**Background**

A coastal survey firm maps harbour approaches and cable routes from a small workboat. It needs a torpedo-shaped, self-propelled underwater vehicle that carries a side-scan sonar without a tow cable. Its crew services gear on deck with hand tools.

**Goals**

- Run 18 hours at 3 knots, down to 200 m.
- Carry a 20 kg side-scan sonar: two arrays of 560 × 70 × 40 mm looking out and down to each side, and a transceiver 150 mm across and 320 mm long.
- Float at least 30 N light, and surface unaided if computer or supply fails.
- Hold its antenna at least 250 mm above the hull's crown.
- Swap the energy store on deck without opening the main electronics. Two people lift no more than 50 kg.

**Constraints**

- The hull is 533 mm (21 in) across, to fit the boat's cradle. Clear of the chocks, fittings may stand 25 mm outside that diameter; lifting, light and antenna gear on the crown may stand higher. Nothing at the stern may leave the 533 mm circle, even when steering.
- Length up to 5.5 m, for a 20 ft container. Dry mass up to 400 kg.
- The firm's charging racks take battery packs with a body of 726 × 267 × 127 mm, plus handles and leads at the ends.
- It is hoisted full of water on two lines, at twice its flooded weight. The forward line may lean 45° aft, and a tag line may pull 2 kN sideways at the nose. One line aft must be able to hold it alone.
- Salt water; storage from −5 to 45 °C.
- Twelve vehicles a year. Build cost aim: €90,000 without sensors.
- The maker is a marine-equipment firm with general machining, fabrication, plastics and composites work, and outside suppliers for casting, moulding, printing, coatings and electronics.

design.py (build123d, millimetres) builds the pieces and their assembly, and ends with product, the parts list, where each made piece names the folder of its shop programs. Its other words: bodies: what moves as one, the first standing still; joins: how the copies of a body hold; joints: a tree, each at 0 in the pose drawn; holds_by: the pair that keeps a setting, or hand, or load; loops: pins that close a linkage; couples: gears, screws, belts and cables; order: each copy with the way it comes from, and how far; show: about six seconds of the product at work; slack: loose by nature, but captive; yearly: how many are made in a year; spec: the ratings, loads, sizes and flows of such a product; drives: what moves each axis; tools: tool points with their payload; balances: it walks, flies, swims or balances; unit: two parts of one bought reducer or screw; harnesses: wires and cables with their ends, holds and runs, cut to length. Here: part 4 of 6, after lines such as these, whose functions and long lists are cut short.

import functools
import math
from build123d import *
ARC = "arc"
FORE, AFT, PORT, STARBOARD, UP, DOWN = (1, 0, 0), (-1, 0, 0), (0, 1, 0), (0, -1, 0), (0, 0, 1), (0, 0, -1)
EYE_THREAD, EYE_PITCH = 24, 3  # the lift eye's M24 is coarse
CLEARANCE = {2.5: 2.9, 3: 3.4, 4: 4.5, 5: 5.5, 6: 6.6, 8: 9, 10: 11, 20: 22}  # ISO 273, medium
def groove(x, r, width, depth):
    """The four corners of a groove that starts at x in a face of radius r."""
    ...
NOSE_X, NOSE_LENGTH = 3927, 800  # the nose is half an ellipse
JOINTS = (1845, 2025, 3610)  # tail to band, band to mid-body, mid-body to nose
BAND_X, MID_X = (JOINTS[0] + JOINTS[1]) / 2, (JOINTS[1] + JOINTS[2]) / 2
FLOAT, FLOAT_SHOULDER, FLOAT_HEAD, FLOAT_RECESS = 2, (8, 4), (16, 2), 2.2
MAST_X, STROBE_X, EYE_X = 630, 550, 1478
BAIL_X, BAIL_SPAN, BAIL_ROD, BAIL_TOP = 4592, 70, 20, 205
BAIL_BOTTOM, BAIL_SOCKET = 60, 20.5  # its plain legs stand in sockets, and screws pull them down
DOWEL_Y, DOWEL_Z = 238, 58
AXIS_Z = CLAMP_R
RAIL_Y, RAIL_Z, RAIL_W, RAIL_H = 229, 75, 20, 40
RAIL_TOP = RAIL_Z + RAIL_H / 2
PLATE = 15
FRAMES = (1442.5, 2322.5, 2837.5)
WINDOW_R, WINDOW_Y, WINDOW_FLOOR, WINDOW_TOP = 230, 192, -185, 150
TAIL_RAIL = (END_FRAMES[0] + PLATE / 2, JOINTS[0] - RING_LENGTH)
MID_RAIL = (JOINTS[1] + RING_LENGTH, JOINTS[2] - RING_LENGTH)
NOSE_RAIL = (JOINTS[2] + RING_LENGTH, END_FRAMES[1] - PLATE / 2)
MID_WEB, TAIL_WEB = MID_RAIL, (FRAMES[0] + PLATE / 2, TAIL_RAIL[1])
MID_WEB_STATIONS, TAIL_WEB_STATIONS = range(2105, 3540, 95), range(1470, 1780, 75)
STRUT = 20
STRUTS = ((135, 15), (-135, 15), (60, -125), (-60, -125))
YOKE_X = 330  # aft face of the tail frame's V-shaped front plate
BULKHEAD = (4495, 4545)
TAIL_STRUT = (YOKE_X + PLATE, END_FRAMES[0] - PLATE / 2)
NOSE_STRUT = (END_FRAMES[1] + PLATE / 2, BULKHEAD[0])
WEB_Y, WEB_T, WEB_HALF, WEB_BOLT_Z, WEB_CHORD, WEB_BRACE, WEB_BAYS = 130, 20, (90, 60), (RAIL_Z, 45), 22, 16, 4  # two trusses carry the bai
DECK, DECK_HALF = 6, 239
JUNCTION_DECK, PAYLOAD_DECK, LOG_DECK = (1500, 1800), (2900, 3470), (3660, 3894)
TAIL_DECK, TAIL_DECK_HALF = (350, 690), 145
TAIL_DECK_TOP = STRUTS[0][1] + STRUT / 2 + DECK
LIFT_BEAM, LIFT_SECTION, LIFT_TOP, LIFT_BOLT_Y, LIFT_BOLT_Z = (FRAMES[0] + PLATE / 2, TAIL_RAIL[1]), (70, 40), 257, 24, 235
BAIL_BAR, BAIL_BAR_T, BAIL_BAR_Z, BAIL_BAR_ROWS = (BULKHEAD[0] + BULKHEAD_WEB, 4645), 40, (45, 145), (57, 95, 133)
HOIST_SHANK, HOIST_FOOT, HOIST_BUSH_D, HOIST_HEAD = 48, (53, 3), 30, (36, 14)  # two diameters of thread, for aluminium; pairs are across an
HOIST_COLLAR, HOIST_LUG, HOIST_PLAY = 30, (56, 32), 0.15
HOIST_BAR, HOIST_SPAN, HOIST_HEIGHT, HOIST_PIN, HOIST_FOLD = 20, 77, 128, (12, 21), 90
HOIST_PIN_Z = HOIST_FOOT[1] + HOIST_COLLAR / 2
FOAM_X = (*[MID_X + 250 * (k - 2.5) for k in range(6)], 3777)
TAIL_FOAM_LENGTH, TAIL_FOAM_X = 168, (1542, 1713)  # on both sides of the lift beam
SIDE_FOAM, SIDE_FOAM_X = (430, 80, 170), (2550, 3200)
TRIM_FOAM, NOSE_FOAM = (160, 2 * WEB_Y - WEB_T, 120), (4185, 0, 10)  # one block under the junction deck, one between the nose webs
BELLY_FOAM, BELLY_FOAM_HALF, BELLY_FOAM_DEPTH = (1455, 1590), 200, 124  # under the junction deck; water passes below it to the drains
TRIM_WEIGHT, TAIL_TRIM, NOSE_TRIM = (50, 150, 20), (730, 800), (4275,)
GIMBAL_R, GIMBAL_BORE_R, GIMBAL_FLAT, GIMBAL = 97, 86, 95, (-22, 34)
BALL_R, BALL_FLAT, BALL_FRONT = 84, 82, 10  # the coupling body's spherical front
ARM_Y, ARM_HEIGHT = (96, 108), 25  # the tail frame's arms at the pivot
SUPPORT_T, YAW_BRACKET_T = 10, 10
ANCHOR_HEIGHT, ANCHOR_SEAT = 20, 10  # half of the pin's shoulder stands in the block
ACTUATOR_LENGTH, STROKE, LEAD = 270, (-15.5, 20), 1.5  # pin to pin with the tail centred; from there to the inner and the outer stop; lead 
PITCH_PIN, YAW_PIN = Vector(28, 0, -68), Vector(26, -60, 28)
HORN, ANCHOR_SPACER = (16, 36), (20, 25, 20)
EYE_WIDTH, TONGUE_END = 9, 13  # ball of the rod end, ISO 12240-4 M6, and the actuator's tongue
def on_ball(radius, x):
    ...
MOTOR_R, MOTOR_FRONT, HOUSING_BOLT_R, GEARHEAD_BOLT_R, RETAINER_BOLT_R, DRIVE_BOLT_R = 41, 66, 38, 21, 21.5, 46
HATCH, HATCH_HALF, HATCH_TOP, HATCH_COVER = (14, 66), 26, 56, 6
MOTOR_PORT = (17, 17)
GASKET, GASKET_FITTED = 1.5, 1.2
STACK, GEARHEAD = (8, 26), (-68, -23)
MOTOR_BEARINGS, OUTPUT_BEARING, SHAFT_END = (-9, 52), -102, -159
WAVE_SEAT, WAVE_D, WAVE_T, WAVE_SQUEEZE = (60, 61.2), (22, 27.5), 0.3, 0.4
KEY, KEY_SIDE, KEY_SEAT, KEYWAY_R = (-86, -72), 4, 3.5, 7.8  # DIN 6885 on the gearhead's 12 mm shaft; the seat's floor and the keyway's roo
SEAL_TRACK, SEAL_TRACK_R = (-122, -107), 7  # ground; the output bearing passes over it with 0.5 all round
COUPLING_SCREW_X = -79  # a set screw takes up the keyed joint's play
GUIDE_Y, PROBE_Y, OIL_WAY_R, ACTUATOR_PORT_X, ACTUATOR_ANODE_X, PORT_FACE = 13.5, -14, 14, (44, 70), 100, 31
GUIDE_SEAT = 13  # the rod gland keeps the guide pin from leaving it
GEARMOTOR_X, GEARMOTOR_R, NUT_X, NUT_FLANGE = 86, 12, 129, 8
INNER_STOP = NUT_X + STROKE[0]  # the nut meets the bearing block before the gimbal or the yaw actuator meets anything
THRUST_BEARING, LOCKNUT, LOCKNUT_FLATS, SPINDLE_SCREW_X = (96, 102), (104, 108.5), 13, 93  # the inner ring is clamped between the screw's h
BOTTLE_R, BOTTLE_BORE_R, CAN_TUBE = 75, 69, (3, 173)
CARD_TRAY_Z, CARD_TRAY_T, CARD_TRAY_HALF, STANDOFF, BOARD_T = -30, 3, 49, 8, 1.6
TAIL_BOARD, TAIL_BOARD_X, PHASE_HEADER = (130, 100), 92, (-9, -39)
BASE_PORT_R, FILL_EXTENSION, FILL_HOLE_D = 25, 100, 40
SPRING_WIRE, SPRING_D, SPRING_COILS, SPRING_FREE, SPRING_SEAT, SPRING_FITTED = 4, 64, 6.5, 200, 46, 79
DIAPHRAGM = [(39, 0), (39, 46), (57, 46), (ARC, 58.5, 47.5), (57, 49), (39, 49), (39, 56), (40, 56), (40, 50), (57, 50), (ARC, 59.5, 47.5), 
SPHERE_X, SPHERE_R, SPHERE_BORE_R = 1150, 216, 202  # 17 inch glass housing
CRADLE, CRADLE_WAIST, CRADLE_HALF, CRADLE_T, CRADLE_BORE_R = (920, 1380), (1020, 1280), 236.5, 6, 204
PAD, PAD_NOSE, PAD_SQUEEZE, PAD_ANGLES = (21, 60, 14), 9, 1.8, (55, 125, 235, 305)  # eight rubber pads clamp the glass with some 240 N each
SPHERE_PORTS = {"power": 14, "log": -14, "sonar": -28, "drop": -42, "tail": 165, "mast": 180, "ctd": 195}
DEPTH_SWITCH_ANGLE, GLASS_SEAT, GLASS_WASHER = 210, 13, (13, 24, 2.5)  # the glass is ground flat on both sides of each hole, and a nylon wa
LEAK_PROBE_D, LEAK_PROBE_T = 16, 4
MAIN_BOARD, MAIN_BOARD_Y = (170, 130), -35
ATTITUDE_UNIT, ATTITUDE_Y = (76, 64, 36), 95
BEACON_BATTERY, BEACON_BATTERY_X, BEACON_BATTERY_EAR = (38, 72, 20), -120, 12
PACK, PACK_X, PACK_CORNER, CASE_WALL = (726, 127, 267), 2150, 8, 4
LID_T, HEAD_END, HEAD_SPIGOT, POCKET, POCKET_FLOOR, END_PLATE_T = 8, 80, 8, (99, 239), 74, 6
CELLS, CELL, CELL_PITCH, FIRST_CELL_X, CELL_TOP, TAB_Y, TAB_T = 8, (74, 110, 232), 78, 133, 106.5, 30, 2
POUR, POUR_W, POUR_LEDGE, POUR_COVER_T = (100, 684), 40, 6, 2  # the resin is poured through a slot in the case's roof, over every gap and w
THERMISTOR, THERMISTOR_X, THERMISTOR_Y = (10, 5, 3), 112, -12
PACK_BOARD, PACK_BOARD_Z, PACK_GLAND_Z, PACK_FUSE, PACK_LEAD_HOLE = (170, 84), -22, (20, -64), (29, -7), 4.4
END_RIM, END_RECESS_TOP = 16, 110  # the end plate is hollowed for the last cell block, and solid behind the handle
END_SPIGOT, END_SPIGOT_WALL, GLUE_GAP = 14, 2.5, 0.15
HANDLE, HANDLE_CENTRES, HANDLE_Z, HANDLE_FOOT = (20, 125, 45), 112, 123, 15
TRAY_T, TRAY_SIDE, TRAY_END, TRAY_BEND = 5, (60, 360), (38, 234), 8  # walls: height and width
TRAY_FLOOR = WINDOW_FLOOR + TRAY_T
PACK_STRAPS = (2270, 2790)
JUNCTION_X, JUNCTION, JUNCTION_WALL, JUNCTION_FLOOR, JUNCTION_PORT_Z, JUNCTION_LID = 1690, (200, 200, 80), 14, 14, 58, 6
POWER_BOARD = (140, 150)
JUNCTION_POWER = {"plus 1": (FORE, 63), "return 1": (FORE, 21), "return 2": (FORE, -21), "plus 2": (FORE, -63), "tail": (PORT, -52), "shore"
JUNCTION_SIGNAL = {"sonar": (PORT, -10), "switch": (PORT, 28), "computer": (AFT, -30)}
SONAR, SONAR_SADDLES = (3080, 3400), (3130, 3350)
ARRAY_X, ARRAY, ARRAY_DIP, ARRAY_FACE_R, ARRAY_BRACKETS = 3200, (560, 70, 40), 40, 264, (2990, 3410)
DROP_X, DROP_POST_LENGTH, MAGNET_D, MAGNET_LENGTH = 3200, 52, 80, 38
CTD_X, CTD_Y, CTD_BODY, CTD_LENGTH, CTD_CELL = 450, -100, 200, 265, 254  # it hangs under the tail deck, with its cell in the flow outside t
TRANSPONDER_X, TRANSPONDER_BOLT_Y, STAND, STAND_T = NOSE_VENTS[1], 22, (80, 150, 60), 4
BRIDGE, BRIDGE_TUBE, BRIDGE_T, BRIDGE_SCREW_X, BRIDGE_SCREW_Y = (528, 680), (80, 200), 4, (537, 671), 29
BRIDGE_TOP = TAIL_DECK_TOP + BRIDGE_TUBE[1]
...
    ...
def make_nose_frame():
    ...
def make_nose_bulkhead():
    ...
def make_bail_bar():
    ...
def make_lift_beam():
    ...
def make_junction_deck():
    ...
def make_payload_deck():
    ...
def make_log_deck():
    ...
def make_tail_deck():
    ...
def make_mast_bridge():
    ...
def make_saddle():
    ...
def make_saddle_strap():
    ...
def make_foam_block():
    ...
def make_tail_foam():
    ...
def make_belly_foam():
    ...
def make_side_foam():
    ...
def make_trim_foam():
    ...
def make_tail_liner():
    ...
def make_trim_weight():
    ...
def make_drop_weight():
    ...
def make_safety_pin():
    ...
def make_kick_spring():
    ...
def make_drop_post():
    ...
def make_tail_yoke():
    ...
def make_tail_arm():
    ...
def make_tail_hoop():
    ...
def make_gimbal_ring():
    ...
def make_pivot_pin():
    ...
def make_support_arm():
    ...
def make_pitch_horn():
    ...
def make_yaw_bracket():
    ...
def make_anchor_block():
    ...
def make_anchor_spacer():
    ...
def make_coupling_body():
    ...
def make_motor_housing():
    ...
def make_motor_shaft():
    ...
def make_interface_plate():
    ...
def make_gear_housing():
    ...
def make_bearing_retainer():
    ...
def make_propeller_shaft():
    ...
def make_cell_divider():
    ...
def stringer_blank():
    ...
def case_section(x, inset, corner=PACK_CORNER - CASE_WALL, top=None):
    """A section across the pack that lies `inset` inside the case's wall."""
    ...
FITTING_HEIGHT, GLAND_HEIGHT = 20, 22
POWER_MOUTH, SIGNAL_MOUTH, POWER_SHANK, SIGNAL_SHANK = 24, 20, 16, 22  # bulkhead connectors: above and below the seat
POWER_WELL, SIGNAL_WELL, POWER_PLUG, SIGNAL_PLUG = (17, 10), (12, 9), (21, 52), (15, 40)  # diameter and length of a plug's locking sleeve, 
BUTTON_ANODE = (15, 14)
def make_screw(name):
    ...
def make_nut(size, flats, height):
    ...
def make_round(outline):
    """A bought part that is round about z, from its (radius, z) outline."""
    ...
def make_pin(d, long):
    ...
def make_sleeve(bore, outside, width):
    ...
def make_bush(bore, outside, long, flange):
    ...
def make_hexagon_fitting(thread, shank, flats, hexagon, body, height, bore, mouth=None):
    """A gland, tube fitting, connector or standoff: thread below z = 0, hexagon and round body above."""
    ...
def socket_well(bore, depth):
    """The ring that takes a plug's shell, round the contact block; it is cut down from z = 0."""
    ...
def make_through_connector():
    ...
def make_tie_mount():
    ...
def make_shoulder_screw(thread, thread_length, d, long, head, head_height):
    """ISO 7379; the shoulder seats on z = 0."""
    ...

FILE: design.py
def hoist_pins():
    """Where the bail's two pins leave its legs, pointing inward."""
    return [at((side * HOIST_SPAN / 2, 0, HOIST_PIN_Z), (-side, 0, 0)) for side in (1, -1)]


def make_lift_eye():
    bend_z = HOIST_HEIGHT - (HOIST_SPAN + HOIST_BAR) / 2
    with BuildPart() as eye:
        with BuildLine(Plane.XZ):
            Line((-HOIST_SPAN / 2, HOIST_PIN_Z - HOIST_BAR / 2), (-HOIST_SPAN / 2, bend_z))
            CenterArc((0, bend_z), HOIST_SPAN / 2, 180, -180)
            Line((HOIST_SPAN / 2, bend_z), (HOIST_SPAN / 2, HOIST_PIN_Z - HOIST_BAR / 2))
        with BuildSketch(Plane.XY.offset(HOIST_PIN_Z - HOIST_BAR / 2)), Locations((-HOIST_SPAN / 2, 0)):
            Circle(HOIST_BAR / 2)
        sweep()
        fillet(eye.edges().group_by(Axis.Z)[0], 3)
        with Locations(hoist_pins()):
            Cylinder(HOIST_PIN[0] / 2, HOIST_PIN[1], align=ON_TOP)
    return eye.part


def make_lift_eye_collar():
    with BuildPart() as collar:
        with BuildSketch(Plane.XY.offset(HOIST_PIN_Z)):
            Circle(HOIST_FOOT[0] / 2)
            Rectangle(*HOIST_LUG)
            Circle(HOIST_BUSH_D / 2 + HOIST_PLAY, mode=Mode.SUBTRACT)
        extrude(amount=HOIST_COLLAR / 2 - HOIST_PLAY, both=True)
        with Locations(hoist_pins()):
            Cylinder(HOIST_PIN[0] / 2 + HOIST_PLAY, HOIST_PIN[1] + 0.5, align=ON_TOP, mode=Mode.SUBTRACT)
    return collar.part


def make_lift_eye_bolt():
    top = HOIST_FOOT[1] + HOIST_COLLAR
    with BuildPart() as bolt:  # with the flanged bush that it clamps to the seat; the collar turns on that bush
        add(make_round([(0, -HOIST_SHANK), (EYE_THREAD / 2, -HOIST_SHANK, 1.8), (EYE_THREAD / 2, 0), (0, 0)]))
        Cylinder(HOIST_FOOT[0] / 2, HOIST_FOOT[1], align=ON_TOP)
        Cylinder(HOIST_BUSH_D / 2, top, align=ON_TOP)
        with BuildSketch(Plane.XY.offset(top)):
            RegularPolygon(HOIST_HEAD[0] / 2, 6, major_radius=False)
        extrude(amount=HOIST_HEAD[1])
    return bolt.part


def make_rod_end():
    with BuildPart() as eye:
        Cylinder(10, 6.75)
        with Locations(at((-8, 0, 0), AFT)):
            Cylinder(3, 28, align=ON_TOP)
        Sphere(6.38, mode=Mode.SUBTRACT)
    return eye.part


def make_rod_end_ball():
    with BuildPart() as ball:
        Sphere(6.35)
        Box(13, 13, EYE_WIDTH, mode=Mode.INTERSECT)
        Hole(3)
    return ball.part


def make_motor_stator():
    with BuildPart() as stator:
        add(make_round([(25.5, 0), (26.8, 0), (26.8, -5, 1.5), (33, -5, 1.5), (33, 0), (35, 0), (35, 18), (33, 18), (33, 23, 1.5), (26.8, 23, 1.5), (26.8, 18), (25.5, 18)]))
        with BuildSketch(Plane.XY.offset(23)):  # Hall sensor board
            Circle(32)
            Circle(26, mode=Mode.SUBTRACT)
        extrude(amount=1.2)
        with PolarLocations(25.5, 18):
            Box(2.4, 1.2, 18, align=ON_TOP, mode=Mode.SUBTRACT)
    return stator.part


def make_motor_rotor():
    with BuildPart() as rotor:
        add(make_sleeve(40, 49.8, 22))
        with PolarLocations(24.9, 20):
            Box(5, 0.5, 22, align=ON_TOP, mode=Mode.SUBTRACT)
    return rotor.part


def make_gearhead():
    with BuildPart() as case:
        revolve(profile([(GEARHEAD[0], 6.1), (GEARHEAD[0], 26, 1), (GEARHEAD[1], 26, 0.5), (GEARHEAD[1], 16), (-21, 16), (-21, 13), (-64, 13), (-64, 6.1)]), Axis.X)
        with Locations(sunk(GEARHEAD_SCREWS, 17.5)):
            Drilled(4, 10)
    return case.part


def make_gearhead_pinion():
    with BuildPart() as pinion:  # collet and sun gear
        revolve(profile([(-48, 0), (-48, 4), (-41, 4), (-41, 11), (-25, 11), (-25, 4, 0.3), (-39, 4), (-39, 0)]), Axis.X)
        with Locations((-31, 0, 0)):
            Box(14, 1, 12, align=ON_TOP, mode=Mode.SUBTRACT)
        with Locations(COLLET_SCREW):
            Drilled(3, 12)
            Drilled(CLEARANCE[3], 2.5)
            Drilled(6, 0, above=10)
    return pinion.part


def make_gearhead_key():
    with BuildPart() as key, Locations((KEY[0], KEY_SEAT, 0)):
        Box(length(KEY), KEY_SIDE, KEY_SIDE, align=(Align.MIN, Align.MIN, Align.CENTER))
    return key.part


def make_gearhead_carrier():
    with BuildPart() as carrier:
        revolve(profile([(-87, 0), (-87, 6, 0.5), (-63.8, 6), (-63.8, 12.8), (-48.5, 12.8), (-48.5, 0)]), Axis.X)
        add(make_gearhead_key(), mode=Mode.SUBTRACT)
    return carrier.part


def make_gearmotor():
    with BuildPart() as motor:
        revolve(profile([(34, 0), (34, 3.5), (36, 3.5), (36, GEARMOTOR_R, 0.5), *groove(68, GEARMOTOR_R, 0.5, 0.4), (GEARMOTOR_X, GEARMOTOR_R, 0.4), (GEARMOTOR_X, 6), (88, 6), (88, 2.1), (82, 2.1), (82, 0)]), Axis.X)
        with Locations(sunk(GEARMOTOR_SCREWS, 4)):
            Drilled(2.5, 5)
        with Locations((34, 0, 7), (34, 0, -7)):
            Box(6, 2, 0.5)  # terminals
    return motor.part


def make_gearmotor_shaft():
    with BuildPart() as shaft:
        revolve(profile([(82.1, 0), (82.1, 1.99), (98, 1.99, 0.4), (98, 0)]), Axis.X)
        with Locations((95, 0, 1.5)):
            Box(10, 4, 1, align=ON_TOP, mode=Mode.SUBTRACT)
    return shaft.part


def make_diaphragm():
    with BuildPart() as diaphragm:
        revolve(profile(DIAPHRAGM), Axis.X)
    return diaphragm.part


def hemisphere(side, ports):
    with BuildPart() as glass:
        revolve(profile([(SPHERE_BORE_R, 0), (SPHERE_R, 0), (ARC, 0.6 * SPHERE_R, 0.8 * side * SPHERE_R), (0, side * SPHERE_R), (0, side * SPHERE_BORE_R), (ARC, 0.6 * SPHERE_BORE_R, 0.8 * side * SPHERE_BORE_R)], Plane.YZ), Axis.Z)
        with Locations(ports):
            Drilled(12.2, 20)
            Drilled(32, 0)  # ground flat for the O-ring
            with Locations((0, 0, -GLASS_SEAT)):
                Drilled(GLASS_WASHER[1] + 2, 3, above=0)
    return glass.part


VACUUM_PORT = Pos(0, 0, SPHERE_R - 0.5)


def make_lower_hemisphere():
    with BuildPart() as glass:
        add(hemisphere(-1, [sphere_port(angle) for angle in (*SPHERE_PORTS.values(), DEPTH_SWITCH_ANGLE)]))
        with Locations(SPHERE_KEYS):
            Drilled(32, 0)  # ground flat for the keys
    return glass.part


def make_upper_hemisphere():
    return hemisphere(1, [VACUUM_PORT])


def make_chassis_bed():
    with BuildPart() as bed:
        revolve(profile(CHASSIS_EDGE + CHASSIS_SEAT[::-1]), Axis.X)
    return bed.part


def make_leak_probe():
    rim, half_way = [on_ball(SPHERE_BORE_R, r) for r in (LEAK_PROBE_D / 2, LEAK_PROBE_D / 4)]
    return make_round([(0, 0), (ARC, half_way[0], SPHERE_BORE_R - half_way[1]), (rim[0], SPHERE_BORE_R - rim[1]), (rim[0], LEAK_PROBE_T), (0, LEAK_PROBE_T)])


def make_attitude_unit():
    with BuildPart() as unit:
        Box(*ATTITUDE_UNIT[:2], 4, align=ON_TOP)
        Box(ATTITUDE_UNIT[0] - 22, *ATTITUDE_UNIT[1:], align=ON_TOP)
        with Locations(ATTITUDE_SCREWS):
            Drilled(CLEARANCE[4], 4)
    return unit.part


def make_beacon_battery():
    with BuildPart() as battery:
        Box(*BEACON_BATTERY, align=ON_TOP)
        Box(BEACON_BATTERY_EAR, BEACON_BATTERY[1] + 2 * BEACON_BATTERY_EAR, 4, align=ON_TOP)
        with Locations(BEACON_BATTERY_SCREWS):
            Drilled(CLEARANCE[4], 4)
    return battery.part


def make_cradle_pad():
    with BuildPart() as pad:
        with BuildSketch(Plane.XZ):
            add(profile([(PAD[0] - PAD_NOSE, -PAD[2] / 2), (PAD[0] - PAD_NOSE, PAD[2] / 2), (PAD[2] / 2 - PAD_NOSE, PAD[2] / 2), (ARC, -PAD_NOSE, 0), (PAD[2] / 2 - PAD_NOSE, -PAD[2] / 2)]))
            Rectangle(PAD[0], CRADLE_T, align=(Align.MIN, Align.CENTER), mode=Mode.SUBTRACT)
        extrude(amount=PAD[1] / 2, both=True)
    return pad.part


def make_cell_block():
    with BuildPart() as block:
        Box(*CELL, align=BELOW)
        with Locations((0, TAB_Y), (0, -TAB_Y)):
            Box(24, 20, TAB_T, align=ON_TOP)  # terminals; plus is at +y
    return block.part


def make_cell_thermistor():
    with BuildPart() as bead:
        Box(*THERMISTOR, align=ON_TOP)
    return bead.part


def make_fuse(body, tab):
    with BuildPart() as fuse, Locations((body[0] / 2, 0, 0)):
        Box(*body, align=ON_TOP)
        Box(body[0] + 2 * tab[0], *tab[1:], align=ON_TOP)
    return fuse.part


def make_potting():
    start, spigot, end = HEAD_END + HEAD_SPIGOT, PACK[0] - END_RIM - END_SPIGOT, PACK[0] - END_PLATE_T
    with BuildPart() as potting:
        extrude(case_section(start, 0), spigot - start)
        extrude(case_section(spigot, END_SPIGOT_WALL), end - spigot)
        split(bisect_by=Plane.XY.offset(CELL_TOP - 12), keep=Keep.BOTTOM)
        with Locations([(x, 0, CELL_TOP) for x in CELL_X]):
            Box(*CELL, align=BELOW, mode=Mode.SUBTRACT)
        with Locations([(x, 0, 0) for x in DIVIDER_X]):
            add(make_cell_divider(), mode=Mode.SUBTRACT)
        with Locations(STRINGERS):
            add(stringer_blank(), mode=Mode.SUBTRACT)
    return potting.part


def make_battery_handle():
    bar = HANDLE[1] - HANDLE_CENTRES
    with BuildPart() as handle:
        with BuildSketch(Plane.YZ) as bow:
            Rectangle(*HANDLE[1:], align=(Align.CENTER, Align.MIN))
            Rectangle(HANDLE_CENTRES - bar, HANDLE[2] - bar, align=(Align.CENTER, Align.MIN), mode=Mode.SUBTRACT)
            fillet(bow.vertices().filter_by(lambda v: v.Y > 1), bar - 1)
        extrude(amount=HANDLE[0] / 2, both=True)
        with Locations(HANDLE_SCREWS):
            Drilled(CLEARANCE[5], HANDLE_FOOT)
            Drilled(9.5, 0, above=HANDLE[2])
    return handle.part


def make_battery_strap():
    with BuildPart() as strap:
        with BuildSketch(Plane.YZ):
            with Locations((0, (PACK[2] - TRAY_T) / 2)):
                RectangleRounded(2 * PACK[1] + 4, PACK[2] + TRAY_T + 4, 3)
                Rectangle(2 * PACK[1], PACK[2] + TRAY_T, mode=Mode.SUBTRACT)
            with Locations((PACK[1] + 7, PACK[2] - 60)):
                Rectangle(12, 45)  # cam buckle
        extrude(amount=19, both=True)
    return strap.part


def make_sonar_array():
    with BuildPart() as array:
        with BuildSketch():
            RectangleRounded(*ARRAY[:2], 6)
        extrude(amount=-ARRAY[2])
        with Locations(ARRAY_SCREWS):
            Drilled(CLEARANCE[6], 20)
            Drilled(11, 0, above=21)
    return array.part


def make_sonar_bottle():
    long = length(SONAR)
    with BuildPart() as bottle:
        revolve(profile([(0, 0), (0, BOTTLE_R, 1), *groove(18, BOTTLE_R, 1, 1), *groove(long - 19, BOTTLE_R, 1, 1), (long, BOTTLE_R, 1), (long, 0)]), Axis.X)
        with Locations(list(SONAR_PORTS.values())):
            Cylinder(8, 20, align=BELOW)
            add(socket_well(*SIGNAL_WELL), mode=Mode.SUBTRACT)
    return bottle.part


def make_velocity_log():
    with BuildPart() as log:
        add(make_round([(0, -158), (100, -158), (100, -14), (112, -14), (112, 0), (85, 0), (85, 85, 3), (0, 85)]))
        faces = [Rot(0, 0, 45 + 90 * k) * Pos(56, 0, -134) * Rot(0, 150, 0) for k in range(4)]
        with Locations(faces):
            Box(300, 300, 80, align=ON_TOP, mode=Mode.SUBTRACT)
            Cylinder(32, 3)  # four beams at 30 degrees
        with Locations(sunk(LOG_SCREWS, DECK)):
            Drilled(6, 13)
        with Locations(LOG_PORT):
            Cylinder(8, 22, align=BELOW)
            add(socket_well(*SIGNAL_WELL), mode=Mode.SUBTRACT)
    return log.part


def make_ctd():
    with BuildPart() as ctd:
        add(make_round([(0, -CTD_LENGTH), (11, -CTD_LENGTH, 3), (11, -CTD_BODY), (21, -CTD_BODY, 2), (21, 0), (8, 0), (8, SIGNAL_MOUTH), (0, SIGNAL_MOUTH)]))
        with BuildSketch():
            SlotOverall(80, 44)
        extrude(amount=-15)
        with Locations(sunk(CTD_SCREWS, DECK)):
            Drilled(6, 12)
        with Locations((0, 0, SIGNAL_MOUTH)):
            add(socket_well(*SIGNAL_WELL), mode=Mode.SUBTRACT)
        with Locations(at((11, 0, -CTD_CELL), FORE)):
            Drilled(8, 23)  # the sea flows through the cell
    return ctd.part


def make_main_switch():
    with BuildPart() as switch:
        add(make_round([(0, -40), (6, -40), (6, -30), (10, -30, 1), (10, 0), (16, 0), (16, 5, 1), (0, 5)]))
        with BuildSketch(Plane.XY.offset(5)):
            SlotOverall(26, 7)
        extrude(amount=8)
    return switch.part

def make_shore_socket():
    return make_round([(0, -44), (8, -44), (8, -30), (12, -30, 1), (12, 0), (22, 0), (22, 4, 1), (15, 4), (15, 14, 2), (0, 14)])


def make_transponder():
    with BuildPart() as transponder:
        add(make_round([(0, 0), (36, 0, 1), (36, 220, 2), (26, 220), (26, 240), (ARC, 20.8, 255.6), (0, 266)]))
        with Locations(TRANSPONDER_THREADS):
            Drilled(6, 12)
    return transponder.part


def make_strobe():
    return make_round([(3, 0), (STROBE_D / 2, 0, 1), (STROBE_D / 2, STROBE_HEIGHT, 3), (0, STROBE_HEIGHT), (0, 11), (3, 11)])


def make_strobe_dome():
    return make_round([(0, 0), (16, 0), (16, 10), (ARC, 9.6, 22.8), (0, 26)])


def make_release_magnet():
    return make_round([(4, 0), (MAGNET_D / 2, 0, 1), (MAGNET_D / 2, MAGNET_LENGTH, 1), (0, MAGNET_LENGTH), (0, 15), (4, 15)])


def make_shaft_seal():
    return make_round([(8.5, 0), (13, 0, 0.4), (13, 7, 0.4), (11.5, 7), (11.5, 2), (9.1, 2), (9.3, 6.6), (8.6, 6.6), (SEAL_TRACK_R, 5), (8.4, 2)])


def make_rod_seal():
    return make_round([(7.2, 0), (10.8, 0), (10.8, 2), (11, 4.1), (10.5, 5), (9.8, 5), (9, 2.8), (8.2, 5), (7.5, 5), (6.98, 4.1), (7.2, 2)])


def make_sphere_tape():
    inner, outer = on_ball(SPHERE_R, 20)[1], on_ball(SPHERE_R + 1, 20)[1]
    return make_round([(inner, -20), (outer, -20), (ARC, SPHERE_R + 1, 0), (outer, 20), (inner, 20), (ARC, SPHERE_R, 0)])


# ======================================================================================================
# Copies

# All are A4-70. In metal they go in with removable thread-locker, as do the pivot pins, the push rods and the nuts.
SCREWS = {
    **dict.fromkeys(("Shell screw", "Band screw", "Nose cap screw"), "ISO10642 M6x16"), **dict.fromkeys(("Ring bolt", "Rail bolt", "Web bolt", "Lift beam bolt"), "ISO4762 M10x35"),
    "End frame bolt": "ISO4762 M8x30", "Strut bolt": "ISO4762 M8x30", "Post screw": "ISO4762 M5x40", "Button anode screw": "ISO4762 M4x20",
    "Mid web screw": "ISO4762 M6x16", "Tail web screw": "ISO4762 M6x16", "Bail screw": "ISO4762 M10x30", "Stand screw": "ISO4762 M6x16", "Beacon battery screw": "ISO4762 M4x12",
    "Clamp bolt": "ISO4762 M8x40", "Frame screw": "ISO4762 M6x30", "Bail bar bolt": "ISO4762 M8x35", "Deck screw": "ISO10642 M5x16", "Tail deck screw": "ISO10642 M5x16",
    "Tray screw": "ISO10642 M5x16", "Cradle screw": "ISO10642 M5x16", "Bridge screw": "ISO4762 M5x10", "Mast screw": "ISO4762 M5x16", "Strobe screw": "ISO4762 M6x12", "Saddle screw": "ISO4762 M6x20",
    "Strap screw": "ISO4762 M5x16", "Bracket screw": "ISO4762 M6x20", "Array screw": "ISO4762 M6x30", "Log screw": "ISO4762 M6x16", "CTD screw": "ISO4762 M6x16", "Transponder screw": "ISO4762 M6x12",
    "Magnet bolt": "ISO4762 M8x70", "Trim screw": "ISO4762 M6x35", "Anode screw": "ISO4762 M6x30", "Arm screw": "ISO4762 M6x30", "Hoop screw": "ISO4762 M5x35", "Gimbal screw": "ISO4762 M5x12", "Support screw": "ISO4762 M6x12",
    "Yaw bracket screw": "ISO4762 M5x20", "Pitch anchor screw": "ISO4762 M5x45", "Yaw anchor screw": "ISO4762 M5x20", "Rod end screw": "ISO4762 M6x20", "Hub screw": "ISO10642 M5x16",
    "Drive screw": "ISO4762 M4x16", "Housing screw": "ISO4762 M3x20", "Gearhead screw": "ISO4762 M4x25", "Retainer screw": "ISO4762 M3x16", "Motor cover screw": "ISO4762 M3x16",
    "Collet screw": "ISO4762 M3x8", "Shaft set screw": "ISO4026 M5x6", "Propeller set screw": "ISO4026 M5x6", "End cap screw": "ISO4762 M3x12", "Cartridge screw": "ISO4762 M3x16",
    "Gearmotor screw": "ISO4762 M2.5x8", "Gland screw": "ISO4762 M2.5x20", "Lead screw set screw": "ISO4026 M3x4", "Can screw": "ISO10642 M4x10", "Card tray screw": "ISO4762 M4x8",
    "Board screw": "ISO4762 M3x6", "Bonnet screw": "ISO4762 M5x20", "Compensator bolt": "ISO4762 M6x35", "Attitude unit screw": "ISO4762 M4x12", "Battery lid screw": "ISO4762 M5x20",
    "Lid handle screw": "ISO4762 M5x35", "End handle screw": "ISO4762 M5x25", "Junction lid screw": "ISO4762 M5x20", "Junction bolt": "ISO4762 M6x20",
}
# Those of the battery cover and the anodes go in with zinc paste instead. The others that pass through ASA or ABS go in dry, and a nylon patch keeps them tight.
PATCH, PATCHED = ", with nylon locking patch", ("Shell screw", "Nose cap screw", "Hub screw", "Beacon battery screw")
FLOAT_SCREW = "low-head shoulder screw 8 x 4, M6, head 16 x 2, A4"
O_RINGS = {"Motor O-ring": (67, 2), "Gear O-ring": (53, 2), "Retainer O-ring": (29.5, 1.5), "Actuator O-ring": (47, 2), "Gland O-ring": (31.5, 1.5), "Can O-ring": (133, 3)}


def stations(*xs):
    return [Pos(x, 0, 0) for x in xs]


def axial(*xs):
    """Places for parts that are drawn about z and sit on the x axis."""
    return [at((x, 0, 0), FORE) for x in xs]


def rail_places(span):
    return [Pos(span[0], y, z) * (HERE if z > 0 else OVER) for y, z in RAILS]


BOARDS = [(CONTROLLER_PLACE * TAIL_BOARD_PLACE, TAIL_BOARD), (SPHERE_PLACE * MAIN_BOARD_PLACE, MAIN_BOARD), (JUNCTION_PLACE * POWER_BOARD_PLACE, POWER_BOARD), *[(pack * PACK_BOARD_PLACE, PACK_BOARD) for pack in PACKS]]
BOARD_POSTS = [post for board in BOARDS for post in board_posts(*board)]
SPHERE_SOCKETS = within([SPHERE_PLACE], [sphere_port(angle) for angle in SPHERE_PORTS.values()])
GLASS_SEATS = within(sunk(SPHERE_SOCKETS + within([SPHERE_PLACE], [sphere_port(DEPTH_SWITCH_ANGLE), VACUUM_PORT]), GLASS_SEAT), [OVER])
ANODES = within(END_FRAME_PLACES, [ANODE_PLACE]) + within(stations(*FRAMES[1:]), [MID_ANODE_PLACE])
BUTTON_ANODES = [*within(ACTUATORS, [ACTUATOR_ANODE]), ARM_ANODE, BODY_ANODE, CONTROLLER_PLACE * CAN_ANODE]  # on each body that plastic bushes or saddles part from the frame
WEIGHT_PLACE = DROP_PLACE * Pos(DROP_POST_LENGTH + MAGNET_LENGTH, 0, 0)
BOTTLE_PLACE = Pos(SONAR[0], 0, SONAR_Z)
LID_PLACE = JUNCTION_PLACE * Pos(0, 0, JUNCTION[2] + GASKET_FITTED)
PLACES = {
    # Skin
    "Upper tail shell": [HERE], "Lower tail shell": [OVER], "Battery cover": stations(MID_X), "Lower mid shell": [Pos(MID_X, 0, 0) * OVER],
    "Upper nose shell": stations(NOSE_X), "Lower nose shell": [Pos(NOSE_X, 0, 0) * OVER], "Nose cap": stations(NOSE_X), "Band": stations(BAND_X),
    "Shell screw": within(HALVES, TAIL_SHELL_SCREWS + MID_SHELL_SCREWS + NOSE_SHELL_SCREWS), "Band screw": BAND_SCREWS, "Nose cap screw": CAP_SCREWS,
    "Shell shoulder screw": within(HALVES, TAIL_FLOATS + NOSE_FLOATS), "Cover screw": COVER_FLOATS, "Mid shell screw": within([OVER], MID_FLOATS),
    "Main switch": [SWITCH_PLACE], "Shore socket": [SHORE_PLACE], "Switch nut": [SWITCH_NUT], "Shore socket nut": [SHORE_NUT],
    "Nose bail": [Pos(BAIL_X, 0, BAIL_BOTTOM)], "Bail bar": stations(BAIL_BAR[0]), "Bail bar bolt": within(stations(BULKHEAD[0]), BAIL_BAR_BOLTS),
    "Bail screw": BAIL_SCREWS,
    "Lift beam": [Pos(LIFT_BEAM[0], 0, LIFT_TOP)], "Lift beam bolt": within(stations(FRAMES[0]), LIFT_BOLTS) + within(RINGS[:1], CROWN_BOLTS),
    "Lift eye": [EYE_PLACE], "Lift eye collar": [EYE_PLACE], "Lift eye bolt": [EYE_PLACE],
    "Mast foot": [MAST_PLACE], "Mast tube": [MAST_PLACE * Pos(MAST_TUBE[0], 0, 0)], "Mast head": [MAST_PLACE], "Radome": [MAST_PLACE], "Antenna": within([MAST_PLACE], axial(ANTENNA_X)),
    "Mast gland": [MAST_PLACE * at((0, 0, 0), AFT)], "Mast screw": within([MAST_PLACE], MAST_SCREWS), "Mast bridge": [Pos(middle(BRIDGE), 0, TAIL_DECK_TOP)], "Bridge screw": BRIDGE_SCREWS,
    "Strobe": [Pos(STROBE_X, 0, BRIDGE_TOP)], "Strobe dome": [Pos(STROBE_X, 0, BRIDGE_TOP + STROBE_HEIGHT)], "Strobe screw": [STROBE_SCREW],
    # Frame
    "Joining ring": RINGS, "Ring bolt": within([RINGS[0], *RINGS[3:]], RING_BOLTS), "Ring dowel": [at((x - 8, side * DOWEL_Y, DOWEL_Z), FORE) for x in JOINTS for side in (-1, 1)],
    "Clamp half": CLAMPS, "Clamp bolt": within(CLAMPS, [CLAMP_BOLT]),
    "Tail rail": rail_places(TAIL_RAIL), "Mid rail": rail_places(MID_RAIL), "Nose rail": rail_places(NOSE_RAIL),
    **{name: within(HALVES, [Pos(middle(span), RAIL_Y + RAIL_W / 2, 0)]) for name, span in (("Mid web", MID_WEB), ("Tail web", TAIL_WEB))},
    "Mid web screw": within(HALVES, side_web_screws(MID_WEB_STATIONS)), "Tail web screw": within(HALVES, side_web_screws(TAIL_WEB_STATIONS)),
    "Lift frame": stations(FRAMES[0]), "Battery frame": stations(*FRAMES[1:]), "Frame screw": within(stations(*FRAMES), FRAME_SCREWS),
    "End frame": END_FRAME_PLACES[:1], "Nose frame": END_FRAME_PLACES[1:], "Rail bolt": within(END_FRAME_PLACES, END_RAIL_BOLTS),
    "End frame bolt": within(END_FRAME_PLACES[:1], END_STRUT_BOLTS) + within(END_FRAME_PLACES[1:], END_STRUT_BOLTS[2:]),
    "Anode": ANODES, "Anode screw": sunk(ANODES, -20), "Button anode": BUTTON_ANODES, "Button anode screw": sunk(BUTTON_ANODES, -BUTTON_ANODE[1]),
    "Connector post": POSTS, "Post screw": within(POSTS, POST_SCREWS), "Through connector": list(COUPLERS.values()),
    "Tail strut": [Pos(TAIL_STRUT[0], y, z) for y, z in STRUTS], "Nose strut": [Pos(NOSE_STRUT[0], y, z) for y, z in STRUTS[2:]],
    "Nose web": [Pos(NOSE_STRUT[0], y, 0) for y in (WEB_Y, -WEB_Y)], "Web bolt": WEB_BOLTS[0] + WEB_BOLTS[1],
    "Strut bolt": YOKE_STRUT_BOLTS + within(stations(BULKHEAD[0]), BULKHEAD_STRUT_BOLTS), "Nose bulkhead": stations(BULKHEAD[0]),
    "Junction deck": [Pos(middle(JUNCTION_DECK), 0, -RAIL_TOP)], "Payload deck": [Pos(middle(PAYLOAD_DECK), 0, -RAIL_TOP)], "Log deck": [Pos(middle(LOG_DECK), 0, -RAIL_TOP)],
    "Deck screw": [place for span in (JUNCTION_DECK, PAYLOAD_DECK, LOG_DECK) for place in deck_screws(span, -RAIL_TOP - DECK, DOWN)],
    "Tail deck": [Pos(middle(TAIL_DECK), 0, TAIL_DECK_TOP)], "Tail deck screw": deck_screws(TAIL_DECK, TAIL_DECK_TOP, UP, STRUTS[0][0]),
    "Tie mount": list(TIE_MOUNTS.values()), "Saddle": SADDLES, "Saddle screw": within(SADDLES, SADDLE_SCREWS), "Saddle strap": SADDLES, "Strap screw": within(SADDLES, STRAP_SCREWS),
    # Buoyancy and trim
    "Foam block": stations(*FOAM_X), "Tail foam": within(stations(*TAIL_FOAM_X), [HERE, ABOUT]), "Trim foam": [JUNCTION_PLACE * Pos(0, 0, -DECK) * OVER, Pos(*NOSE_FOAM)],
    "Side foam": [Pos(x, side * (RAIL_Y - RAIL_W / 2 - SIDE_FOAM[1] / 2), RAIL_TOP - 1 - SIDE_FOAM[2] / 2) for x in SIDE_FOAM_X for side in (1, -1)], "Tail liner": list(HALVES),
    "Belly foam": stations(BELLY_FOAM[0]),
    "Trim weight": [Pos(x, 0, STRUTS[2][1] + STRUT / 2) for x in TAIL_TRIM + NOSE_TRIM], "Trim screw": [Pos(x, y, z + STRUT / 2 + TRIM_WEIGHT[2]) for x in TAIL_TRIM + NOSE_TRIM for y, z in STRUTS[2:]],
    "Drop post": [DROP_PLACE], "Release magnet": within([DROP_PLACE], axial(DROP_POST_LENGTH)), "Magnet bolt": [Pos(DROP_X, 0, -RAIL_TOP)], "Drop weight": [WEIGHT_PLACE], "Kick spring": within([WEIGHT_PLACE], axial(0)),
    "Safety pin": [SAFETY_PLACE * UPRIGHT],
    # Tail frame and gimbal
    "Tail yoke": stations(YOKE_X), "Tail arm": list(HALVES), "Arm screw": within(HALVES, ARM_SCREWS), "Tail hoop": [HERE], "Hoop screw": within(HALVES, [HOOP_SCREW]),
    "Gimbal ring": [HERE], "Pivot pin": within(PITCH_PIVOTS + YAW_PIVOTS, [UPRIGHT]), "Pivot bush": sunk(PITCH_PIVOTS, GIMBAL_FLAT - ARM_Y[1]) + sunk(YAW_PIVOTS, BALL_FLAT - GIMBAL_FLAT),
    "Support arm": [Pos(0, -GIMBAL_BORE_R, 0)], "Pitch horn": [HERE], "Gimbal screw": HORN_SCREWS, "Support screw": SUPPORT_SCREWS, "Yaw bracket": [Pos(0, YAW_PIN.Y, 0)], "Yaw bracket screw": YAW_BRACKET_SCREWS,
    "Anchor block": ANCHORS, "Anchor pin": sunk(ANCHORS, ANCHOR_SEAT), "Anchor spacer": ANCHORS[:1],
    "Pitch anchor screw": within(ANCHORS[:1], sunk(ANCHOR_THREADS, -PLATE - ANCHOR_SPACER[0])), "Yaw anchor screw": within(ANCHORS[1:], sunk(ANCHOR_THREADS, -SUPPORT_T)),
    # Thruster
    **{name: [HERE] for name in ("Coupling body", "Motor housing", "Motor shaft", "Interface plate", "Gearhead", "Gearhead pinion", "Gearhead carrier", "Gear housing", "Bearing retainer",
                                 "Gearhead key", "Propeller shaft", "Propeller sleeve", "Propeller", "Duct ring", "Duct hub")},
    "Motor stator": axial(STACK[0]), "Motor rotor": axial(STACK[0] - 2), "Motor bearing inner": axial(*MOTOR_BEARINGS), "Motor bearing outer": axial(*MOTOR_BEARINGS), "Wave washer": axial(WAVE_SEAT[0]),
    "Output bearing inner": axial(OUTPUT_BEARING), "Output bearing outer": axial(OUTPUT_BEARING), "Shaft circlip": axial(OUTPUT_BEARING - 1), "Shaft seal": axial(-116), "Seal retainer": axial(-118),
    "Motor O-ring": axial(-4.3), "Gear O-ring": axial(-19.7), "Retainer O-ring": axial(-105),
    "Motor gasket": [HATCH_PLACE], "Motor cover": sunk([HATCH_PLACE], -GASKET_FITTED), "Motor cover screw": [HATCH_PLACE * Pos(x, y, GASKET_FITTED + HATCH_COVER) for x, y in HATCH_HOLES],
    "Drive screw": DRIVE_SCREWS, "Housing screw": HOUSING_SCREWS, "Gearhead screw": GEARHEAD_SCREWS, "Retainer screw": RETAINER_SCREWS, "Hub screw": HUB_SCREWS,
    "Collet screw": [COLLET_SCREW], "Shaft set screw": [Pos(COUPLING_SCREW_X, 0, 12)], "Propeller set screw": SET_SCREWS, "Propeller screw": [at((SHAFT_END, 0, 0), AFT)],
    "Duct vane": VANE_PLACES, "Vane screw": within(VANE_PLACES, [VANE_SCREW]),
    "Large tube fitting": [at((MOTOR_FRONT, *MOTOR_PORT), FORE), CONTROLLER_PLACE * CAN_PORTS["thruster"]],
    "Oil plug": [*within(ACTUATORS, [ACTUATOR_CROWN]), HATCH_PLACE * Pos(0, 0, GASKET_FITTED + HATCH_COVER), JUNCTION_PLACE * JUNCTION_FILLER, *within(PACKS, [PACK_FILLER]), CONTROLLER_PLACE * CAN_BLEED],
    "Port plug": [place * port for place, port in zip(ACTUATORS, ACTUATOR_PORTS[::-1])], "Bleed screw": within(ACTUATORS, [BARREL_BLEED]),
    "Relief valve": [COMPENSATOR_PLACE * RELIEF_PORT], "Fill extension": [COMPENSATOR_PLACE * FILL_PORT], "Fill coupling": sunk([COMPENSATOR_PLACE * FILL_PORT], -FILL_EXTENSION), "Level sensor": [COMPENSATOR_PLACE * LEVEL_PORT],
    # Actuators: pitch, then yaw
    **{name: ACTUATORS for name in ("Actuator body", "Actuator cap", "Motor plate", "Bearing block", "Lead screw", "Drive nut", "Push rod", "Rod gland", "Wiper cap", "Gearmotor", "Gearmotor shaft")},
    **{name: within(ACTUATORS, places) for name, places in {
        "Thrust bearing inner": axial(THRUST_BEARING[0]), "Thrust bearing outer": axial(THRUST_BEARING[0]), "Bearing spacer": axial(THRUST_BEARING[1]), "Bore circlip": axial(THRUST_BEARING[1]),
        "Screw locknut": [HERE], "Actuator O-ring": axial(24.3), "Gland O-ring": axial(198),
        "Rod seal": [at((214, 0, 0), AFT)], "Guide pin": [at((INNER_STOP - GUIDE_SEAT, GUIDE_Y, 0), FORE)], "Position probe": [at((GEARMOTOR_X, PROBE_Y, 0), FORE)], "Probe magnet": [at((NUT_X, -8, 0), FORE)],
        "Rod end": stations(ACTUATOR_LENGTH), "Rod end ball": stations(ACTUATOR_LENGTH), "Rod end nut": axial(248), "Rod end screw": [Pos(ACTUATOR_LENGTH, 0, EYE_WIDTH / 2)],
        "Anchor bush": [at((0, 0, -EYE_WIDTH / 2), DOWN)], "End cap screw": END_CAP_SCREWS, "Cartridge screw": CARTRIDGE_SCREWS, "Gearmotor screw": GEARMOTOR_SCREWS, "Gland screw": GLAND_SCREWS,
        "Lead screw set screw": [Pos(SPINDLE_SCREW_X, 0, 5.5)]}.items()},
    "Tube fitting": [*[place * port for place, port in zip(ACTUATORS, ACTUATOR_PORTS)], *[CONTROLLER_PLACE * CAN_PORTS[name] for name in ("pitch", "yaw", "oil")], COMPENSATOR_PLACE * OIL_PORT],
    # Controller and compensator
    **{name: [CONTROLLER_PLACE] for name in ("Controller can", "Controller aft cap", "Controller fore cap", "Card tray")},
    "Can O-ring": within([CONTROLLER_PLACE], axial(18.1, 157.9)), "Can screw": within([CONTROLLER_PLACE], CAN_SCREWS[0] + CAN_SCREWS[1]), "Card tray screw": within([CONTROLLER_PLACE], CARD_TRAY_SCREWS),
    **{name: [COMPENSATOR_PLACE] for name in ("Compensator body", "Compensator bonnet", "Compensator piston", "Diaphragm")},
    "Compensator spring": within([COMPENSATOR_PLACE], axial(SPRING_SEAT)), "Bonnet screw": within([COMPENSATOR_PLACE], BONNET_SCREWS), "Compensator bolt": within([COMPENSATOR_PLACE], COMPENSATOR_BOLTS),
    # Boards and connectors
    "Tail board": [BOARDS[0][0]], "Main board": [BOARDS[1][0]], "Power board": [BOARDS[2][0]], "Battery board": [place for place, _ in BOARDS[3:]],
    "Standoff": BOARD_POSTS, "Board screw": sunk(BOARD_POSTS, -STANDOFF - BOARD_T),
    "Power connector": [CONTROLLER_PLACE * CAN_POWER, *[JUNCTION_PLACE * junction_port(name) for name in JUNCTION_POWER]],
    "Signal connector": [CONTROLLER_PLACE * CAN_SIGNAL, *[JUNCTION_PLACE * junction_port(name) for name in JUNCTION_SIGNAL], *SPHERE_SOCKETS, CONTROLLER_PLACE * CAN_SENSOR],
    # Sphere
    "Sphere cradle": CRADLES, "Cradle screw": within(HALVES, CRADLE_SCREWS), "Cradle pad": within(CRADLES, sunk(PADS, -CRADLE_T / 2)), "Sphere key": [SPHERE_PLACE * key * UPRIGHT for key in SPHERE_KEYS],
    "Beacon battery": [SPHERE_PLACE * BEACON_BATTERY_PLACE], "Beacon battery screw": within([SPHERE_PLACE * BEACON_BATTERY_PLACE], BEACON_BATTERY_SCREWS),
    "Lower hemisphere": [SPHERE_PLACE], "Upper hemisphere": [SPHERE_PLACE], "Vacuum port": [SPHERE_PLACE * VACUUM_PORT], "Sphere tape": [SPHERE_PLACE],
    "Connector washer": GLASS_SEATS, "Connector nut": sunk(GLASS_SEATS, -GLASS_WASHER[2]), "Depth switch": [SPHERE_PLACE * sphere_port(DEPTH_SWITCH_ANGLE)],
    "Chassis plate": [SPHERE_PLACE * UPRIGHT], "Chassis bed": [SPHERE_PLACE * UPRIGHT], "Leak probe": [SPHERE_PLACE * Pos(0, 0, -SPHERE_BORE_R)],
    "Attitude unit": [SPHERE_PLACE * ATTITUDE_PLACE], "Attitude unit screw": within([SPHERE_PLACE * ATTITUDE_PLACE], ATTITUDE_SCREWS),

    # Batteries and junction box
    "Battery tray": [Pos(PACK_X + PACK[0] / 2, 0, WINDOW_FLOOR)], "Tray screw": within(stations(*FRAMES[1:]), TRAY_SCREWS), "Battery strap": [Pos(x, 0, TRAY_FLOOR) for x in PACK_STRAPS],
    **{name: within(PACKS, places) for name, places in {
        "Battery case": stations(HEAD_END), "Battery end plate": stations(PACK[0] - END_RIM), "Battery head": [HERE], "Battery lid": [HERE], "Battery gasket": stations(LID_T), "Potting": [HERE],
        "Cell block": [Pos(x, 0, CELL_TOP) * Rot(0, 0, 180 * k) for k, x in enumerate(CELL_X)], "Cell link": CELL_LINKS, "Cell thermistor": [Pos(THERMISTOR_X, THERMISTOR_Y, CELL_TOP)], "Battery gland": PACK_GLANDS,
        "Cell divider": stations(*DIVIDER_X), "Cell stringer": STRINGERS, "Cell fuse": [CELL_FUSE], "Tap fuse": TAP_FUSES, "Pour cover": [Pos(middle(POUR), 0, PACK[2] / 2 - POUR_COVER_T)],
        "Battery lid screw": [at((0, y, z), AFT) for y, z in LID_HOLES if z < HANDLE_Z], "Pack bladder": [PACK_BLADDER], "Pack vent": [PACK_RELIEF],
        "Battery handle": HANDLES, "Lid handle screw": within(HANDLES[:1], HANDLE_SCREWS), "End handle screw": within(HANDLES[1:], HANDLE_SCREWS)}.items()},
    "Junction box": [JUNCTION_PLACE], "Junction gasket": [JUNCTION_PLACE * Pos(0, 0, JUNCTION[2])], "Junction lid": [LID_PLACE],
    "Junction lid screw": [LID_PLACE * Pos(x, y, JUNCTION_LID) for x, y in JUNCTION_LID_HOLES], "Junction bolt": within([JUNCTION_PLACE], JUNCTION_BOLTS),
    # Sensors
    "Array bracket": stations(*ARRAY_BRACKETS), "Bracket screw": within(stations(*ARRAY_BRACKETS), BRACKET_SCREWS), "Sonar array": ARRAYS, "Array screw": within(ARRAYS, ARRAY_SCREWS),
    "Sonar bottle": [BOTTLE_PLACE], "Velocity log": [LOG_PLACE], "Log screw": within([LOG_PLACE], LOG_SCREWS), "CTD": [CTD_PLACE], "CTD screw": within([CTD_PLACE], CTD_SCREWS),
    "Transponder stand": [STAND_PLACE], "Stand screw": within([STAND_PLACE], STAND_SCREWS), "Transponder": sunk([STAND_PLACE], -STAND[2]), "Transponder screw": within([STAND_PLACE], TRANSPONDER_SCREWS),
}

# Each wet socket has its plug: the socket's piece, the number of the copy, and the mouth in that piece's frame
POWER_FACE, SIGNAL_FACE, THROUGH_FACE = Pos(0, 0, POWER_MOUTH), Pos(0, 0, SIGNAL_MOUTH), at((0, 0, -SIGNAL_SHANK), DOWN)
SOCKETS = {
    "Power plug": {name: ("Power connector", n, POWER_FACE) for n, name in enumerate(["controller power", *[f"junction {port}" for port in JUNCTION_POWER]], 1)},
    "Signal plug": {
        **{name: ("Signal connector", n, SIGNAL_FACE) for n, name in enumerate(["controller data", *[f"junction {port}" for port in JUNCTION_SIGNAL], *[f"sphere {port}" for port in SPHERE_PORTS], "controller level"], 1)},
        **{f"{side} {line}": ("Through connector", n, face) for n, line in enumerate(COUPLERS, 1) for side, face in (("aft", SIGNAL_FACE), ("fore", THROUGH_FACE))},
        **{f"bottle {port}": ("Sonar bottle", 1, face) for port, face in SONAR_PORTS.items()}, "log": ("Velocity log", 1, LOG_PORT), "ctd": ("CTD", 1, SIGNAL_FACE)},
}
PLACES |= {plug: [PLACES[piece][n - 1] * face for piece, n, face in sockets.values()] for plug, sockets in SOCKETS.items()}
HULL = Pos(0, 0, AXIS_Z)


def copies(name, part):
    return [HULL * place * part for place in PLACES[name]]


def screws(name):
    return copies(name, make_screw(name))


if __name__ == "__main__":
    assembly = Compound(children=[
        *copies("Upper tail shell", make_upper_tail_shell()),  # Upper tail shell
        *copies("Lower tail shell", make_lower_tail_shell()),  # Lower tail shell
        *copies("Battery cover", make_battery_cover()),  # Battery cover
        *copies("Lower mid shell", make_lower_mid_shell()),  # Lower mid shell
        *copies("Upper nose shell", make_upper_nose_shell()),  # Upper nose shell
        *copies("Lower nose shell", make_lower_nose_shell()),  # Lower nose shell
        *copies("Nose cap", make_nose_cap()),  # Nose cap
        *copies("Band", make_band()),  # Band
        *screws("Shell screw"),  # Shell screw
        *copies("Shell shoulder screw", make_shoulder_screw(6, 9.5, *FLOAT_SHOULDER, *FLOAT_HEAD)),  # Shell shoulder screw
        *copies("Cover screw", make_shoulder_screw(6, 9.5, *FLOAT_SHOULDER, *FLOAT_HEAD)),  # Cover screw
        *copies("Mid shell screw", make_shoulder_screw(6, 9.5, *FLOAT_SHOULDER, *FLOAT_HEAD)),  # Mid shell screw
        *screws("Band screw"),  # Band screw
        *screws("Nose cap screw"),  # Nose cap screw
        *copies("Main switch", make_main_switch()),  # Main switch
        *copies("Shore socket", make_shore_socket()),  # Shore socket
        *copies("Switch nut", make_nut(20, 30, 10)),  # Switch nut
        *copies("Shore socket nut", make_nut(24, 36, 12)),  # Shore socket nut
        *copies("Nose bail", make_nose_bail()),  # Nose bail
        *copies("Bail bar", make_bail_bar()),  # Bail bar
        *screws("Bail bar bolt"),  # Bail bar bolt
        *screws("Bail screw"),  # Bail screw
        *copies("Lift beam", make_lift_beam()),  # Lift beam
        *copies("Lift eye", make_lift_eye()),  # Lift eye
        *copies("Lift eye collar", make_lift_eye_collar()),  # Lift eye collar
        *copies("Lift eye bolt", make_lift_eye_bolt()),  # Lift eye bolt
        *screws("Lift beam bolt"),  # Lift beam bolt
        *copies("Mast foot", make_mast_foot()),  # Mast foot
        *copies("Mast tube", make_mast_tube()),  # Mast tube
        *copies("Mast head", make_mast_head()),  # Mast head
        *copies("Radome", make_radome()),  # Radome
        *copies("Antenna", make_round([(0, 0), (27, 0), (27, 18, 4), (0, 18)])),  # Antenna
        *copies("Mast gland", make_hexagon_fitting(12, 15, 15, 3.5, 15, GLAND_HEIGHT, MAST_LEAD_D)),  # Mast gland
        *screws("Mast screw"),  # Mast screw
        *copies("Mast bridge", make_mast_bridge()),  # Mast bridge
        *screws("Bridge screw"),  # Bridge screw
        *copies("Strobe", make_strobe()),  # Strobe
        *copies("Strobe dome", make_strobe_dome()),  # Strobe dome
        *screws("Strobe screw"),  # Strobe screw
        *copies("Joining ring", make_joining_ring()),  # Joining ring
        *screws("Ring bolt"),  # Ring bolt
        *copies("Ring dowel", make_pin(6, 16)),  # Ring dowel
        *copies("Clamp half", make_clamp_half()),  # Clamp half
        *screws("Clamp bolt"),  # Clamp bolt
        *copies("Tail rail", make_tail_rail()),  # Tail rail
        *copies("Mid rail", make_mid_rail()),  # Mid rail
        *copies("Nose rail", make_nose_rail()),  # Nose rail
        *copies("Mid web", make_mid_web()),  # Mid web
        *screws("Mid web screw"),  # Mid web screw
        *copies("Tail web", make_tail_web()),  # Tail web
        *screws("Tail web screw"),  # Tail web screw
        *copies("Lift frame", make_lift_frame()),  # Lift frame
        *copies("Battery frame", make_battery_frame()),  # Battery frame
        *screws("Frame screw"),  # Frame screw
        *copies("End frame", make_end_frame()),  # End frame
        *copies("Nose frame", make_nose_frame()),  # Nose frame
        *screws("Rail bolt"),  # Rail bolt
        *screws("End frame bolt"),  # End frame bolt
        *copies("Anode", make_sleeve(CLEARANCE[6], 70, 20)),  # Anode
        *screws("Anode screw"),  # Anode screw
        *copies("Button anode", make_sleeve(CLEARANCE[4], *BUTTON_ANODE)),  # Button anode
        *screws("Button anode screw"),  # Button anode screw
        *copies("Connector post", make_connector_post()),  # Connector post
        *screws("Post screw"),  # Post screw
        *copies("Through connector", make_through_connector()),  # Through connector
        *copies("Tail strut", make_tail_strut()),  # Tail strut
        *copies("Nose strut", make_nose_strut()),  # Nose strut
        *copies("Nose web", make_nose_web()),  # Nose web
        *screws("Web bolt"),  # Web bolt
        *screws("Strut bolt"),  # Strut bolt
        *copies("Nose bulkhead", make_nose_bulkhead()),  # Nose bulkhead
        *copies("Junction deck", make_junction_deck()),  # Junction deck
        *copies("Payload deck", make_payload_deck()),  # Payload deck
        *copies("Log deck", make_log_deck()),  # Log deck
        *screws("Deck screw"),  # Deck screw
        *copies("Tail deck", make_tail_deck()),  # Tail deck
        *screws("Tail deck screw"),  # Tail deck screw
        *copies("Tie mount", make_tie_mount()),  # Tie mount
        *copies("Saddle", make_saddle()),  # Saddle
        *screws("Saddle screw"),  # Saddle screw
        *copies("Saddle strap", make_saddle_strap()),  # Saddle strap
        *screws("Strap screw"),  # Strap screw
        *copies("Foam block", make_foam_block()),  # Foam block
        *copies("Tail foam", make_tail_foam()),  # Tail foam
        *copies("Side foam", make_side_foam()),  # Side foam
        *copies("Belly foam", make_belly_foam()),  # Belly foam
        *copies("Trim foam", make_trim_foam()),  # Trim foam
        *copies("Tail liner", make_tail_liner()),  # Tail liner
        *copies("Trim weight", make_trim_weight()),  # Trim weight
        *screws("Trim screw"),  # Trim screw
        *copies("Drop post", make_drop_post()),  # Drop post
        *copies("Release magnet", make_release_magnet()),  # Release magnet
        *screws("Magnet bolt"),  # Magnet bolt
        *copies("Drop weight", make_drop_weight()),  # Drop weight
        *copies("Kick spring", make_kick_spring()),  # Kick spring
        *copies("Safety pin", make_safety_pin()),  # Safety pin
        *copies("Tail yoke", make_tail_yoke()),  # Tail yoke
        *copies("Tail arm", make_tail_arm()),  # Tail arm
        *screws("Arm screw"),  # Arm screw
        *copies("Tail hoop", make_tail_hoop()),  # Tail hoop
        *screws("Hoop screw"),  # Hoop screw
        *copies("Gimbal ring", make_gimbal_ring()),  # Gimbal ring
        *copies("Pivot pin", make_pivot_pin()),  # Pivot pin
        *copies("Pivot bush", make_bush(10, 12, 10, 18)),  # Pivot bush
        *copies("Support arm", make_support_arm()),  # Support arm
        *copies("Pitch horn", make_pitch_horn()),  # Pitch horn
        *screws("Gimbal screw"),  # Gimbal screw
        *screws("Support screw"),  # Support screw
        *copies("Yaw bracket", make_yaw_bracket()),  # Yaw bracket
        *screws("Yaw bracket screw"),  # Yaw bracket screw
        *copies("Anchor block", make_anchor_block()),  # Anchor block
        *copies("Anchor spacer", make_anchor_spacer()),  # Anchor spacer
        *copies("Anchor pin", make_shoulder_screw(5, 9.5, 6, 20.2, 10, 4.5)),  # Anchor pin
        *screws("Pitch anchor screw"),  # Pitch anchor screw
        *screws("Yaw anchor screw"),  # Yaw anchor screw
        *copies("Coupling body", make_coupling_body()),  # Coupling body
        *copies("Motor housing", make_motor_housing()),  # Motor housing
        *copies("Motor shaft", make_motor_shaft()),  # Motor shaft
        *copies("Interface plate", make_interface_plate()),  # Interface plate
        *copies("Gearhead", make_gearhead()),  # Gearhead
        *copies("Gearhead pinion", make_gearhead_pinion()),  # Gearhead pinion
        *copies("Gearhead carrier", make_gearhead_carrier()),  # Gearhead carrier
        *copies("Gearhead key", make_gearhead_key()),  # Gearhead key
        *copies("Gear housing", make_gear_housing()),  # Gear housing
        *copies("Bearing retainer", make_bearing_retainer()),  # Bearing retainer
        *copies("Propeller shaft", make_propeller_shaft()),  # Propeller shaft
